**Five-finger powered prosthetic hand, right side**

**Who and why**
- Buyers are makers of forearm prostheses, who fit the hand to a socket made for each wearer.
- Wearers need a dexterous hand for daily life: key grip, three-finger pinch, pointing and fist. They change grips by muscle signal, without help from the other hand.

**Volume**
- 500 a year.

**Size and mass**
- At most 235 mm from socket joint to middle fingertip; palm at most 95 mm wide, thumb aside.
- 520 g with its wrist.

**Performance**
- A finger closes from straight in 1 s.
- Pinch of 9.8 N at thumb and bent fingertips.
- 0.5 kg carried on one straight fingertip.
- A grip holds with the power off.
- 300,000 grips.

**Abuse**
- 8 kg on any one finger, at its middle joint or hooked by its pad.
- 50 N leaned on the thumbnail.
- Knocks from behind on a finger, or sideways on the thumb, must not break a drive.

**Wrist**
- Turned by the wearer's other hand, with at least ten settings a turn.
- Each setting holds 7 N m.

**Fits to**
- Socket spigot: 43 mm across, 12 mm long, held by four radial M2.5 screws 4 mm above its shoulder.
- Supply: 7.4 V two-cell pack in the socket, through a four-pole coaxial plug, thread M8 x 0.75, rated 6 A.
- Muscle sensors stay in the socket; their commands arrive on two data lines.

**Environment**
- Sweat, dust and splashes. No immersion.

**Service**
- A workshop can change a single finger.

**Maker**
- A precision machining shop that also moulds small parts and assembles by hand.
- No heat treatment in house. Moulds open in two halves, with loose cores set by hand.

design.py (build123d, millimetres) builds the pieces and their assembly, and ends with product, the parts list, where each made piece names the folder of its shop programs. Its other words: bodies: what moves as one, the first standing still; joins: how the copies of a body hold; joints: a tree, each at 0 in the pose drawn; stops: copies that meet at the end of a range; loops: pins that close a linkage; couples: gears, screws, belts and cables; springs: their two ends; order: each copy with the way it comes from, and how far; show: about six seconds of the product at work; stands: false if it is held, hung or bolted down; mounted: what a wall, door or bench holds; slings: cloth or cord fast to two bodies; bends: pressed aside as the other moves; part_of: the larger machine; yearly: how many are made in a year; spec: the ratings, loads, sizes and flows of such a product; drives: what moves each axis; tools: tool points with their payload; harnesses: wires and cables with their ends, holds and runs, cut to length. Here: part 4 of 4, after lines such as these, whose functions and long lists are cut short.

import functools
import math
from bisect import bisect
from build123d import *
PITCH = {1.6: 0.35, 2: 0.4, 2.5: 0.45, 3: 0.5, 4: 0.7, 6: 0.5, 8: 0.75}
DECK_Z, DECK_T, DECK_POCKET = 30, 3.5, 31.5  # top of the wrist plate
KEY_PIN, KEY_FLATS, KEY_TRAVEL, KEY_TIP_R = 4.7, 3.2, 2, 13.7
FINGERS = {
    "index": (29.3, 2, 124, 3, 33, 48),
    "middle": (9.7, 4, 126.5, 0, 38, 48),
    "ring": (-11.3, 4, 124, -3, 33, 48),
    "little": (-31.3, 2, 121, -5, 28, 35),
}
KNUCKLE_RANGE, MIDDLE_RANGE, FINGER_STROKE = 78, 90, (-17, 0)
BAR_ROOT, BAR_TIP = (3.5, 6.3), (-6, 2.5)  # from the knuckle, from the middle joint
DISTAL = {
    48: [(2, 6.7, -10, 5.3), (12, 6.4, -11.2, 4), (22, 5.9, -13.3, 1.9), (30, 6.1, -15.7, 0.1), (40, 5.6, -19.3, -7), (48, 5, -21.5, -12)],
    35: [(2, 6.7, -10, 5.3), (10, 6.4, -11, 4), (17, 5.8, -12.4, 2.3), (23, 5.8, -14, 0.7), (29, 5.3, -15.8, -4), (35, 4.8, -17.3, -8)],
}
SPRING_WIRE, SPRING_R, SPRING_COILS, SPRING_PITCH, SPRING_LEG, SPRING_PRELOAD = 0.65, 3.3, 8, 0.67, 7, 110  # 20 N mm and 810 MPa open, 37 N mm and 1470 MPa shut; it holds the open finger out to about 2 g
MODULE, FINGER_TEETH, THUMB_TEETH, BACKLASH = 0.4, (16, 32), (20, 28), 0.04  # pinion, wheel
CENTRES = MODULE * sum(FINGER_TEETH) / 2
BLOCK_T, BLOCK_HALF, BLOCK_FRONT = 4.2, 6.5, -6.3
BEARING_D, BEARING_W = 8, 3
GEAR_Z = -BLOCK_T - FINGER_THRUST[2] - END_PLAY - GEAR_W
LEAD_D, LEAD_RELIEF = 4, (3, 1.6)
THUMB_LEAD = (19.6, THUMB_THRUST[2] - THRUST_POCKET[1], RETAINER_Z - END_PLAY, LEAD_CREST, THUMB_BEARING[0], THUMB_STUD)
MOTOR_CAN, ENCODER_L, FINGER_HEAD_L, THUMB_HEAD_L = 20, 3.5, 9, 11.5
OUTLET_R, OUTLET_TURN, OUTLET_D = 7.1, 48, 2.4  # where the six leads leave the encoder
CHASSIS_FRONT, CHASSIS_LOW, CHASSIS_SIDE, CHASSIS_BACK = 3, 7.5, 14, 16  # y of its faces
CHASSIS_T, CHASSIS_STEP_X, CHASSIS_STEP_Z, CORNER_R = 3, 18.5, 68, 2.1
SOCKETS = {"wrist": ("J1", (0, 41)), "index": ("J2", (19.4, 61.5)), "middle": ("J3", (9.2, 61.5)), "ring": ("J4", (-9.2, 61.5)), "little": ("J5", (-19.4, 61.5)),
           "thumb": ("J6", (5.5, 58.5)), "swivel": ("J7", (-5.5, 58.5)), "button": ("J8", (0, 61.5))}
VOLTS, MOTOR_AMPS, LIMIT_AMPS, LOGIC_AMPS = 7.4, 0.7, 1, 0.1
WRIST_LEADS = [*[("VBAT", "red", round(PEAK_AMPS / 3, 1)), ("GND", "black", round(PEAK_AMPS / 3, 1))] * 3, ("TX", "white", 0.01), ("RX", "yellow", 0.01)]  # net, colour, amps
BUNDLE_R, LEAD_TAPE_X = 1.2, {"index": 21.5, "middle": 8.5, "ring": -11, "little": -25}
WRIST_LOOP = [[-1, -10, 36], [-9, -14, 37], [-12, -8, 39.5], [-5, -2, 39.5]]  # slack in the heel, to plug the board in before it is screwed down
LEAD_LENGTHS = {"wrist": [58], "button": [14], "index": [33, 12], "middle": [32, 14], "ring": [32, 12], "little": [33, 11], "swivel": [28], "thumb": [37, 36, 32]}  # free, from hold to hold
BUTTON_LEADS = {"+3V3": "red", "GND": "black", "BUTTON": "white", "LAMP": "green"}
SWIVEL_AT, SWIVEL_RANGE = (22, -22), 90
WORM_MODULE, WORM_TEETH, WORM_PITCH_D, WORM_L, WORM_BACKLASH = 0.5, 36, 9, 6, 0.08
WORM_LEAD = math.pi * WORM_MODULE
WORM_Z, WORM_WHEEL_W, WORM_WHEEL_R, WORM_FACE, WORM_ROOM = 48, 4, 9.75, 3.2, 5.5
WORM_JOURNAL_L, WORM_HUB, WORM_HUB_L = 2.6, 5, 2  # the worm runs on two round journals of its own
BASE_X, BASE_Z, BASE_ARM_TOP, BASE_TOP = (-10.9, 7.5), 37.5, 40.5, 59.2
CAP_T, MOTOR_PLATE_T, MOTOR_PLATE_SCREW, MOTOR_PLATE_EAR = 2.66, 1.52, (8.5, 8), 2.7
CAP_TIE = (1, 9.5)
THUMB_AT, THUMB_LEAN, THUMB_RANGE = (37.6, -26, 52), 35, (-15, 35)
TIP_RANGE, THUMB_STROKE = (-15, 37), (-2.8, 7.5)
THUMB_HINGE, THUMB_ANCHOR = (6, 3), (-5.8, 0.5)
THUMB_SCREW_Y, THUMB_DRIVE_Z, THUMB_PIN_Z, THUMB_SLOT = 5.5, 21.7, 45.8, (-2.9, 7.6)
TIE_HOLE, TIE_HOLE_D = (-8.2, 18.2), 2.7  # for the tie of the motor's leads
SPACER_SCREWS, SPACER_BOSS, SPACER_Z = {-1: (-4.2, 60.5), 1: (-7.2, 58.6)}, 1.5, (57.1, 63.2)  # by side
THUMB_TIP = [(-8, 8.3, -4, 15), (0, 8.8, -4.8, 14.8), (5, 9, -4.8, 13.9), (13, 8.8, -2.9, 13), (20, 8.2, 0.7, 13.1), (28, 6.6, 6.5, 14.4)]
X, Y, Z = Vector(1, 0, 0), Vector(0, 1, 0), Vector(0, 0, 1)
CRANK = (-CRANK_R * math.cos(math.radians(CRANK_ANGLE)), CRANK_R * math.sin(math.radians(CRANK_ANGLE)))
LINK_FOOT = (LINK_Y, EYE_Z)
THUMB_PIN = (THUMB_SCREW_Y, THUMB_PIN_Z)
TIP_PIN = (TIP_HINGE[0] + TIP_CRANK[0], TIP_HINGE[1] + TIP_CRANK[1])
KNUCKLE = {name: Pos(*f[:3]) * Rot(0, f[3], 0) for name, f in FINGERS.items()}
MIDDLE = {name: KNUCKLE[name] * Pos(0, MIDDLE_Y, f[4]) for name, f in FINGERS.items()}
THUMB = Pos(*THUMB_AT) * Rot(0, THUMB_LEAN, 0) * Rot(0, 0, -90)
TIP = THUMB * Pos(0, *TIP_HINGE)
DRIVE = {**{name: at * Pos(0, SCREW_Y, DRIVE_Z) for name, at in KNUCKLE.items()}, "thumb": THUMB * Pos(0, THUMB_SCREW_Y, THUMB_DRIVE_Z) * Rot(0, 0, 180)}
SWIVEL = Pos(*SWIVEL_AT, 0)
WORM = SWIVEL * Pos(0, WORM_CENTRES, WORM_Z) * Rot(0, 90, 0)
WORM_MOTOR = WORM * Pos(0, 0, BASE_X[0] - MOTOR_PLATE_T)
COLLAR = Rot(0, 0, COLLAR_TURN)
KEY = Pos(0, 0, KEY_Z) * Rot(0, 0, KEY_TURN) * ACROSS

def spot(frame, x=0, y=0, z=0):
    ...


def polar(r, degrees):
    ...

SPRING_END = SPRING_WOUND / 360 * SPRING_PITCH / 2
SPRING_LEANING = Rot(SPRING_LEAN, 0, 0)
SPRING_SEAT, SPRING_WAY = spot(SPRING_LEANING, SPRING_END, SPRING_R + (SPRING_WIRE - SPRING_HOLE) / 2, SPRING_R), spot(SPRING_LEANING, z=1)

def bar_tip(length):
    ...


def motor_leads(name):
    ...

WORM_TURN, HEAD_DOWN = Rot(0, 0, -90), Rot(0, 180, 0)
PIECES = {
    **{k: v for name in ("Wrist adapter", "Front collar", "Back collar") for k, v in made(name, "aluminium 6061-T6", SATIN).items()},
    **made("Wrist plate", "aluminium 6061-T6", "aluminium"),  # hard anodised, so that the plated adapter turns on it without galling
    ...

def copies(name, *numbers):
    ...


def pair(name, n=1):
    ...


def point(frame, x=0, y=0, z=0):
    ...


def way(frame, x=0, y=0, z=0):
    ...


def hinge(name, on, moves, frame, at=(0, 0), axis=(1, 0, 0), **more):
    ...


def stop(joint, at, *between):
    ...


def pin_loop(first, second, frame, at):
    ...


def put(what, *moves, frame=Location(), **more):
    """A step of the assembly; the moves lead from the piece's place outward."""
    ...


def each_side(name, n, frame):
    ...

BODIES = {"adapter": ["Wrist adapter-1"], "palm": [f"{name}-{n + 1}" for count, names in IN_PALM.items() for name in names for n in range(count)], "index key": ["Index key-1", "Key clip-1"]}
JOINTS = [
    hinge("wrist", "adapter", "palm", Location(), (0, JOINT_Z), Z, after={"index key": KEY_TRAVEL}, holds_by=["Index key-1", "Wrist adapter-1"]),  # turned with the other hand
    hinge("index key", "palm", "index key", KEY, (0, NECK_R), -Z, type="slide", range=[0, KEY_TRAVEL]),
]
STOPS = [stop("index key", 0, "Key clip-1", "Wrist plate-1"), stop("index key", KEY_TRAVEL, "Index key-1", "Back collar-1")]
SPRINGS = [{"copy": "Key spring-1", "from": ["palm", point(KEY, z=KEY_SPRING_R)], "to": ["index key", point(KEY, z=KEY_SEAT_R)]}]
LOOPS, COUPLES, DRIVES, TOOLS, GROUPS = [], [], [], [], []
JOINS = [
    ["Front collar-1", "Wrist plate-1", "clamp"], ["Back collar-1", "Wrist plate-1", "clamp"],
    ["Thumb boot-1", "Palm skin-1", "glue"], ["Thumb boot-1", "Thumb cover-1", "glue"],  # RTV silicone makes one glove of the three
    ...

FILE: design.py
def screw_drive(name, on, motor, screw, nut, pinion, wheel, wheel_nut, radial, thrust, counts):
    """Bodies, joints and gearing from a motor to its nut."""
    at, shaft = DRIVE[name], motor.replace("-", " shaft-")
    BODIES[f"{name} motor"] = [shaft, pinion]
    BODIES[f"{name} screw"] = [screw, wheel, wheel_nut, radial[1], thrust[1]]
    JOINS.extend([[pinion, shaft, "glue"], [wheel_nut, screw, "glue"]])  # flats carry the torque; threadlocker keeps pinion and nut on
    JOINTS.extend([
        hinge(f"{name} motor", on, f"{name} motor", at, (CENTRES, GEAR_Z), Z),
        hinge(f"{name} screw", on, f"{name} screw", at, (0, -BEARING_W), Z),
        hinge(f"{name} nut", on, f"{name} nut", at, (0, THUMB_LEAD[0]), Z, type="slide", range=list(THUMB_STROKE if name == "thumb" else FINGER_STROKE)),
    ])
    COUPLES.extend([
        {"follows": f"{name} screw", "drive": f"{name} nut", "ratio": -360 / PITCH[LEAD_D], "between": [screw, nut]},
        {"follows": f"{name} motor", "drive": f"{name} screw", "ratio": -counts[1] / counts[0], "between": [pinion, wheel]},
    ])


def from_below(frame, *what):
    return [put(each, Z * -30, frame=frame) for each in what]


FINGER_PIECES = {"index": ("Medium", 1, "Long", 1), "middle": ("Long", 1, "Long", 2), "ring": ("Medium", 2, "Long", 3), "little": ("Short", 1, "Short", 1)}
for n, (name, (size, k, tip_size, j)) in enumerate(FINGER_PIECES.items(), 1):
    at, (length, reach) = KNUCKLE[name], FINGERS[name][4:]
    housing, proximal, bars, distal, pad = f"Knuckle housing-{n}", f"{size} proximal-{k}", pair(f"{size} bar", k), f"{tip_size} distal-{j}", f"{tip_size} pad-{j}"
    (slider_pin, link_pin), root_pin, tip_pin = pair("Eye pin", n), f"Bar pin-{n}", f"Tip pin-{n}"
    radial, thrust = [f"Bearing outer ring-{n}", f"Bearing inner ring-{n}"], [f"Thrust seat ring-{n}", f"Thrust shaft ring-{n}"]
    screw, slider = f"Finger lead screw-{n}", f"Slider nut-{n}"
    BODIES.update({
        f"{name} proximal": [proximal, f"Knuckle pin-{n}", f"Finger pin-{n}", *pair("Finger pin screw", n), f"Return spring-{n}", f"Spring arbor-{n}"],  # the finger pin is free to turn in both segments
        f"{name} distal": [distal, pad],
        f"{name} bars": [*bars, root_pin, tip_pin, *pair("Pin head", n)],
        f"{name} link": [f"Drive link-{n}", link_pin, f"Crank pin-{n}"],
        f"{name} nut": [slider, f"Nut eye-{n}", slider_pin],
    })
    JOINS += [[pad, distal, "overmould"], *[[a, b, "press"] for a, b in (
        (f"Knuckle pin-{n}", proximal), (slider_pin, slider), (link_pin, f"Drive link-{n}"), (f"Crank pin-{n}", f"Drive link-{n}"),
        *[(bush, housing) for bush in pair("Flanged bush", n)], *[(pin, bar) for pin in (root_pin, tip_pin) for bar in bars], *[(tip_pin, head) for head in pair("Pin head", n)])]]
    JOINS += [[screw, f"Finger pin-{n}", "glue"] for screw in pair("Finger pin screw", n)]  # threadlocker
    JOINTS += [
        hinge(f"{name} knuckle", "palm", f"{name} proximal", at, range=[0, KNUCKLE_RANGE]),
        hinge(f"{name} middle joint", f"{name} proximal", f"{name} distal", MIDDLE[name], range=[0, MIDDLE_RANGE]),
        hinge(f"{name} bars", "palm", f"{name} bars", at, BAR_ROOT),
    ]
    screw_drive(name, "palm", f"Finger motor-{n}", screw, slider, f"Pinion-{n}", f"Spur wheel-{n}", f"Wheel nut-{n}", radial, thrust, FINGER_TEETH)
    STOPS += [stop(f"{name} knuckle", 0, proximal, housing), stop(f"{name} nut", 0, slider, f"Stop screw-{n}")]
    JOINTS.append(hinge(f"{name} link", f"{name} nut", f"{name} link", at, LINK_FOOT))
    # The crank pin is no fixed pivot: the return spring holds the end of the arc slot against it, and a knock folds the finger away
    LOOPS += [pin_loop(f"{name} link", f"{name} proximal", at, CRANK), pin_loop(f"{name} bars", f"{name} distal", at, bar_tip(length))]
    SPRINGS.append({"copy": f"Return spring-{n}", "from": [f"{name} proximal", point(MIDDLE[name], -SPRING_END, SPRING_R, -SPRING_LEG)],
                    "to": [f"{name} distal", point(MIDDLE[name] * SPRING_LEANING, SPRING_END, SPRING_R, SPRING_LEG)]})
    DRIVES.append({"joint": f"{name} knuckle", "by": [f"Finger motor-{n}", f"Finger motor shaft-{n}"], "rated": 0.92, "peak": 1.32, "speed": 80})
    TOOLS.append({"on": pad, "at": point(MIDDLE[name], 0, DISTAL[reach][-2][2], DISTAL[reach][-2][0]), "payload_kg": 0.5})
    GROUPS += [
        {"group": f"{name} spring", "steps": [put(f"Return spring-{n}"), put(f"Spring arbor-{n}", X * 15, frame=at)]},
        {"group": f"{name} tip", "steps": [put(distal), put(pad, Y * -30, frame=at), put(f"@{name} spring", SPRING_WAY * -20, frame=at)]},
        {"group": f"{name} spindle", "steps": [put(screw), put(slider, Z * 20, frame=at)]},
        {"group": f"{name} finger", "steps": [
            put(housing), *each_side("Flanged bush", n, at), *from_below(at, radial),
            put(f"@{name} spindle", Z * 75, frame=at), *from_below(at, thrust, f"Spur wheel-{n}", f"Wheel nut-{n}"), put(f"Stop screw-{n}", Y * -15, frame=at),
            put([f"Finger motor-{n}", f"Finger motor shaft-{n}"], Y * 20, frame=at), *from_below(at, pair("Motor screw", n), f"Pinion-{n}"),
            put(f"Nut eye-{n}", Y * -15, frame=at), put(slider_pin, X * 15, frame=at), put(f"Drive link-{n}", Z * 15, frame=at), put(link_pin, X * 15, frame=at),
            *each_side(f"{size} bar", k, at), put(root_pin, X * 15, frame=at),
            put(proximal, Z * 6, (0, -12, 45), frame=at), put(f"Knuckle pin-{n}", X * 20, frame=at), put(f"Crank pin-{n}", X * 20, frame=at),
            put(f"@{name} tip", Z * 20, frame=at), put(f"Finger pin-{n}", X * 20, frame=at), *each_side("Finger pin screw", n, at), put(tip_pin, X * 15, frame=at), *each_side("Pin head", n, at),
        ]},
    ]

radial, thrust = ["Thumb bearing outer ring-1", "Thumb bearing inner ring-1"], ["Thumb thrust seat ring-1", "Thumb thrust shaft ring-1"]
BODIES.update({
    "worm": ["Swivel motor shaft-1", "Worm-1"],
    "thumb swivel": ["Thumb swivel-1", "Swivel shaft-1", "Swivel pin-1", "Stop pin-1", "Friction disc-1", "Worm wheel-1", "Disc spring-1", "Clutch nut-1"],  # the wheel slips under a knock
    "thumb": ["Thumb frame-1", "Thumb hinge pin-1", "Thumb motor-1", *pair("Thumb motor screw"), radial[0], thrust[0], "Bearing retainer-1", *pair("Retainer screw"),
              "Cheek spacer-1", *pair("Spacer screw"), "Thumb sleeve-1", *pair("Sleeve screw"), "Thumb cover-1", "Thumb pin-1", *pair("Thumb pin screw")],
    "thumb nut": ["Thumb nut-1"],
    "thumb pull links": [*pair("Pull link"), *pair("Pull pin")],
    "thumb tip link": ["Tip link-1"],
    "thumb tip": ["Thumb tip-1", "Thumb pad-1", "Thumb pin-2", *pair("Thumb pin screw", 2)],  # both thumb pins are free to turn
})
JOINTS += [
    hinge("thumb swivel", "palm", "thumb swivel", SWIVEL, (0, WORM_Z), -Z, range=[0, SWIVEL_RANGE]),
    hinge("worm", "palm", "worm", WORM, axis=Z),
    hinge("thumb bend", "thumb swivel", "thumb", THUMB, THUMB_HINGE, range=list(THUMB_RANGE), after={"thumb swivel": 20}),  # beside the palm it closes on the index finger, at 26 degrees
    hinge("thumb tip", "thumb", "thumb tip", TIP, range=list(TIP_RANGE)),
    hinge("thumb pull links", "thumb swivel", "thumb pull links", THUMB, THUMB_ANCHOR),
]
screw_drive("thumb", "thumb", "Thumb motor-1", "Thumb lead screw-1", "Thumb nut-1", "Thumb pinion-1", "Thumb wheel-1", "Thumb wheel nut-1", radial, thrust, THUMB_TEETH)
# At switch-on the swivel creeps to its stop, and the controller cuts the motor at 0.3 A, or 0.25 N m; the fingers home likewise. In use it halts by its count, short of both stops.
# It homes again only if it stalls out of place, after a knock has slipped the clutch
STOPS += [stop("thumb swivel", end, "Stop pin-1", "Swivel cap-1") for end in (0, SWIVEL_RANGE)]
JOINTS.append(hinge("thumb tip link", "thumb tip", "thumb tip link", THUMB, TIP_PIN))
LOOPS += [pin_loop("thumb pull links", "thumb nut", THUMB, THUMB_PIN), pin_loop("thumb pull links", "thumb tip link", THUMB, THUMB_PIN)]
COUPLES.append({"follows": "worm", "drive": "thumb swivel", "ratio": -WORM_TEETH, "between": ["Worm-1", "Worm wheel-1"]})
DRIVES += [
    {"joint": "thumb bend", "by": ["Thumb motor-1", "Thumb motor shaft-1"], "rated": 1.2, "peak": 1.7, "speed": 70},  # 103 N and 149 N at the nut, on an arm of 11.5
    {"joint": "thumb swivel", "by": ["Swivel motor-1", "Swivel motor shaft-1"], "rated": 0.59, "peak": 0.84, "speed": 130},  # 900:1, of which the worm passes a third
]
TOOLS.append({"on": "Thumb pad-1", "at": point(TIP, 0, THUMB_TIP[-2][2], THUMB_TIP[-2][0]), "payload_kg": 1})

GROUPS += [
    {"group": "clutch", "steps": [
        put("Swivel shaft-1"), *[put(f"{name}-1", Z * -20) for name in ("Worm wheel", "Friction disc", "Disc spring", "Clutch nut")],
        put("Thumb swivel-1", Z * 20), put("Swivel pin-1", Y * 20), put("Stop pin-1", Z * 20),
    ]},
    {"group": "cap", "steps": [put("Swivel cap-1"), put("Flanged bush-10", Z * -10)]},
    {"group": "swivel motor", "steps": [put("Motor plate-1"), put(["Swivel motor-1", "Swivel motor shaft-1"], X * -25), put(pair("Face screw"), X * 25)]},
    {"group": "thumb", "steps": [
        put("Thumb frame-1"), put(thrust, Z * 55, frame=THUMB), put("Thumb lead screw-1", Z * 75, frame=THUMB),
        *from_below(THUMB, radial, "Bearing retainer-1", pair("Retainer screw"), "Thumb wheel-1", "Thumb wheel nut-1"),
        put(["Thumb motor-1", "Thumb motor shaft-1"], Z * 65, frame=THUMB), *from_below(THUMB, pair("Thumb motor screw"), "Thumb pinion-1"),
        put("Thumb nut-1", Z * 45, frame=THUMB), put("Tip link-1", Z * 30, frame=THUMB),
        put("Cheek spacer-1", Y * -15, frame=THUMB), *[put(screw, X * out * 15, frame=THUMB) for screw, out in zip(pair("Spacer screw"), SPACER_SCREWS)],
    ]},
    {"group": "thumb tip", "steps": [put("Thumb tip-1"), put("Thumb pad-1", Y * -30, frame=THUMB)]},
    {"group": "thumb unit", "steps": [
        put("Thumb base-1"), put("Flanged bush-9", Z * 30), put("Flanged bush-11", X * -30),
        put("@clutch", Z * 30), put("@cap", Z * 15), put(pair("Cap screw"), Z * 15),
        put("Worm-1", X * -WORM_JOURNAL_L, Y * 25, lead=WORM_LEAD, at=point(WORM)), put("Worm sleeve-1", X * -15), put("@swivel motor", X * -30), put(pair("Motor plate screw"), X * -45),
        put("@thumb", Z * 25, frame=THUMB), put("Thumb hinge pin-1", X * 25, frame=THUMB), *each_side("Pull link", 1, THUMB), put(pair("Pull pin"), X * -25, frame=THUMB),
        put("Thumb sleeve-1", Z * 45, frame=THUMB), *each_side("Sleeve screw", 1, THUMB),
        put("@thumb tip", Z * 20, frame=THUMB), put(pair("Thumb pin"), X * 25, frame=THUMB), *each_side("Thumb pin screw", 1, THUMB), *each_side("Thumb pin screw", 2, THUMB),
    ]},
]
ORDER = [
    *GROUPS,
    put("Chassis-1"), put("Knuckle rim-1", Z * 20),
    *[step for n, name in enumerate(FINGERS, 1) for step in (put(f"@{name} finger", Y * -40), put(pair("Housing screw", n), Y * 20))],
    put("Wrist plate-1", Z * -20), put(copies("Foot screw", 1, 2, 3, 4), Z * -25), put("Wrist plug-1", Z * -20),
    put("Knuckle plate-1", Y * -40), put(["Plate screw-1", "Rim screw-1"], Y * -30),
    put("@thumb unit", Y * -50), put(pair("Base screw"), Y * 25),
    put("Main board-1", Y * 20), put(copies("Board screw", 1, 2, 3), Y * 20), put("Button board-1", Y * 20), put(copies("Board screw", 4, 5), Y * 20),
    put("Palm shell-1", Y * -60), put(copies("Palm screw", 1, 2, 3), Y * -50),
    put("Palm skin-1", Z * -90), put("Thumb boot-1", Z * 110, frame=THUMB), put("Thumb cover-1", Z * 100, frame=THUMB),  # all three are stretched on
    {"group": "back", "steps": [put("Back shell-1"), put("Button-1", Y * -25)]},
    put("@back", Y * 30), put(pair("Corner screw"), Y * -25), put("Heel screw-1", Z * -25),
    put("Wrist adapter-1", Z * -25), put("Front collar-1", Y * -35, frame=COLLAR), put("Back collar-1", Y * 35, frame=COLLAR),
    put("Key spring-1", Z * 15, frame=KEY), put("Index key-1", Z * 20, frame=KEY), put("Key clip-1", Z * -30),
    put(pair("Collar screw"), Y * 30, frame=COLLAR),  # tightened with the collar centred on the key
]


def fingers(*angles):
    return {f"{name} knuckle": angle for name, angle in zip(FINGERS, angles)}


def harness(name, far_end, leads, run, holds=(), covering="PTFE", after="Board screw-5", **plug):
    """From a unit to its socket on the main board."""
    gauge = lambda amps: 24 if amps > LIMIT_AMPS else 26 if name == "wrist" else 30 if amps > 0.1 else 32
    return {"name": f"{name.capitalize()} leads", "after": after, "ends": {"unit": far_end, "board": {"board": "Main board-1", "ref": SOCKETS[name][0], "keyed": "by the length of its leads", **plug}},
            "holds": dict(holds), "runs": [["unit", *run, "board"]],
            "wires": [[net, f"unit.{pin}", f"board.{pin}", f"AWG{gauge(amps)} {covering} {colour}", amps] for pin, (net, colour, amps) in enumerate(leads, 1)]}


def motor_outlet(motor, frame, head):
    """Six leads in a ring leave the encoder's lug along the motor."""
    at = frame * Pos(*polar(OUTLET_R, OUTLET_TURN), -head - MOTOR_CAN)
    return {"on": motor, "by": "lead", "at": point(at), "out": way(at, 0, 0, 1), "pins": {str(pin): point(at, *polar(0.72, 60 * pin)) for pin in range(1, 7)}}


def finger_leads(name, n):
    at, x = DRIVE[name], SOCKETS[name][1][0]
    over, z = (CHASSIS_BACK if abs(x) < CHASSIS_STEP_X else CHASSIS_SIDE) + BUNDLE_R, spot(at, 0, 0, -BLOCK_T / 2).Z
    outlet = motor_outlet(f"Finger motor-{n}", at * Pos(0, CENTRES, 0) * HEAD_DOWN, FINGER_HEAD_L)
    tape = {"by": "tape", "on": "Chassis-1", "at": [LEAD_TAPE_X[name], over, z + 2], "along": [0, 0, 1]}
    return harness(name, outlet, motor_leads(name), [LEAD_LENGTHS[name][0], "tape", LEAD_LENGTHS[name][1]], {"tape": tape})


# VBAT, 7.4 V from the forearm's battery through the wrist plug, fused at 8 A: 3.6 A with five motors at their rated 0.7 A, and 5.1 A with five at their limit. The controller never runs all six at once.
# The switch that cuts the drives, and the cells' protection, are in the forearm. The coaxial plug turns in the forearm's socket; plus and minus leave it on three leads each, to contacts of 3 A (J1).
# Each half of a DRV8848 drives one motor and limits it to 1 A: U2 index (J2) and middle (J3), U4 ring (J4) and little (J5), U3 thumb (J6) and swivel (J7). A chip loses 1.8 W at most, for the second that a grip takes: about 50 K through its thermal pad.
# +3V3 from U5, 0.1 A and 0.5 W: controller, six encoders (on their motors' leads), button and lamp (J8). Screws and worm lock themselves, so there are no brakes.
HARNESSES = [
    harness("wrist", {"on": "Wrist plug-1", "by": "lead", "at": [0, 0, DECK_Z], "out": [0, 0, 1], "row": [1, 0, 0], "pitch": 1.2}, WRIST_LEADS,
            [*LEAD_LENGTHS["wrist"], *WRIST_LOOP], covering="silicone", after="Wrist plug-1", fitted_in_place=True),
    harness("button", {"board": "Button board-1", "ref": "J1"}, [(net, colour, 0.01) for net, colour in BUTTON_LEADS.items()], [*LEAD_LENGTHS["button"]]),
    *[finger_leads(name, n) for n, name in enumerate(FINGERS, 1)],
    harness("swivel", motor_outlet("Swivel motor-1", WORM_MOTOR, THUMB_HEAD_L), motor_leads("swivel"), [*LEAD_LENGTHS["swivel"], [-11, -0.5, 49]]),
    harness("thumb", motor_outlet("Thumb motor-1", DRIVE["thumb"] * Pos(0, CENTRES, 0) * HEAD_DOWN, THUMB_HEAD_L), motor_leads("thumb"),
            [LEAD_LENGTHS["thumb"][0], "frame", LEAD_LENGTHS["thumb"][1], point(SWIVEL, 3, -5, 66), "cap", LEAD_LENGTHS["thumb"][2], [8, -4, 64]],
            {"frame": {"tie": "Thumb frame-1", "at": point(THUMB, 3, THUMB_SCREW_Y - CENTRES + BLOCK_FRONT - BUNDLE_R, TIE_HOLE[1]), "along": way(THUMB, 0, 0, 1)},
             "cap": {"tie": "Swivel cap-1", "at": point(SWIVEL, CAP_TIE[0] + TIE_HOLE_D, CAP_TIE[1], BASE_TOP + CAP_T + BUNDLE_R), "along": [0, 1, 0]}}, "silicone"),
]

product = {
    "name": "Five-finger myoelectric hand",
    "yearly": 500,
    "pieces": PIECES,
    "bodies": BODIES,
    "joins": JOINS,
    "joints": JOINTS,
    "stops": STOPS,
    "loops": LOOPS,
    "couples": COUPLES,
    "springs": SPRINGS,
    "slings": [["Thumb boot-1", "palm", "thumb"]],  # the bellows is fast to the skin and to the thumb cover; the stop pin ends the swivel before its pleats are drawn flat
    "bends": [["Thumb cover-1", "Palm skin-1"]],
    "drives": DRIVES,
    "tools": TOOLS,
    "harnesses": HARNESSES,
    "order": ORDER,
    "show": [
        {"move": {"thumb swivel": 85, "thumb bend": -10}, "seconds": 0.9},  # opposes
        {"move": {**fingers(36, 41, 70, 70), "thumb bend": 12}, "seconds": 1.1},  # tripod pinch
        {"move": {**fingers(0, 0, 0, 0), "thumb bend": 0}, "seconds": 1.1},
        {"move": {**fingers(0, 75, 75, 75), "thumb swivel": 15}, "seconds": 1.2},  # points
        {"move": {**fingers(60, 75, 75, 75), "thumb bend": 23}, "seconds": 1},  # fist and key grip
        {"move": {**fingers(0, 0, 0, 0), "thumb bend": 0}, "seconds": 1.2},  # the swivel waits for the other five motors
        {"move": {"thumb swivel": 0, "index key": KEY_TRAVEL}, "seconds": 0.3},
        {"move": {"wrist": 60}, "seconds": 0.7},  # turned on by two notches
        {"move": {"index key": 0}, "seconds": 0.2},
    ],
    "stands": False,
    "mounted": ["Wrist adapter-1"],
    "part_of": "forearm prosthesis",
    "spec": {
        "grams": 520,
        "size": [None, None, 212],
        "volts": VOLTS,
        "loads": [
            {"on": "Long proximal-1", "at": point(MIDDLE["middle"]), "newtons": 78, "way": [0, 1, 0]},  # 8 kg hung on the middle of a straight finger
            {"on": "Long distal-1", "at": TOOLS[0]["at"], "newtons": 78, "way": [0, 1, 0]},  # 8 kg hooked by the index finger's pad
            {"on": "Long distal-1", "at": TOOLS[0]["at"], "newtons": 9.8, "way": [0, 1, 0]},  # pinch
            {"on": "Thumb tip-1", "at": TOOLS[-1]["at"], "newtons": 9.8, "way": way(THUMB, 0, 1)},
            {"on": "Thumb tip-1", "at": point(TIP, 0, THUMB_TIP[-2][3], THUMB_TIP[-2][0]), "newtons": 50, "way": way(THUMB, 0, -1)},  # a lean on the thumb's nail
            {"joint": "wrist", "newton_metres": 7},  # a stiff handle
        ],
    },
}
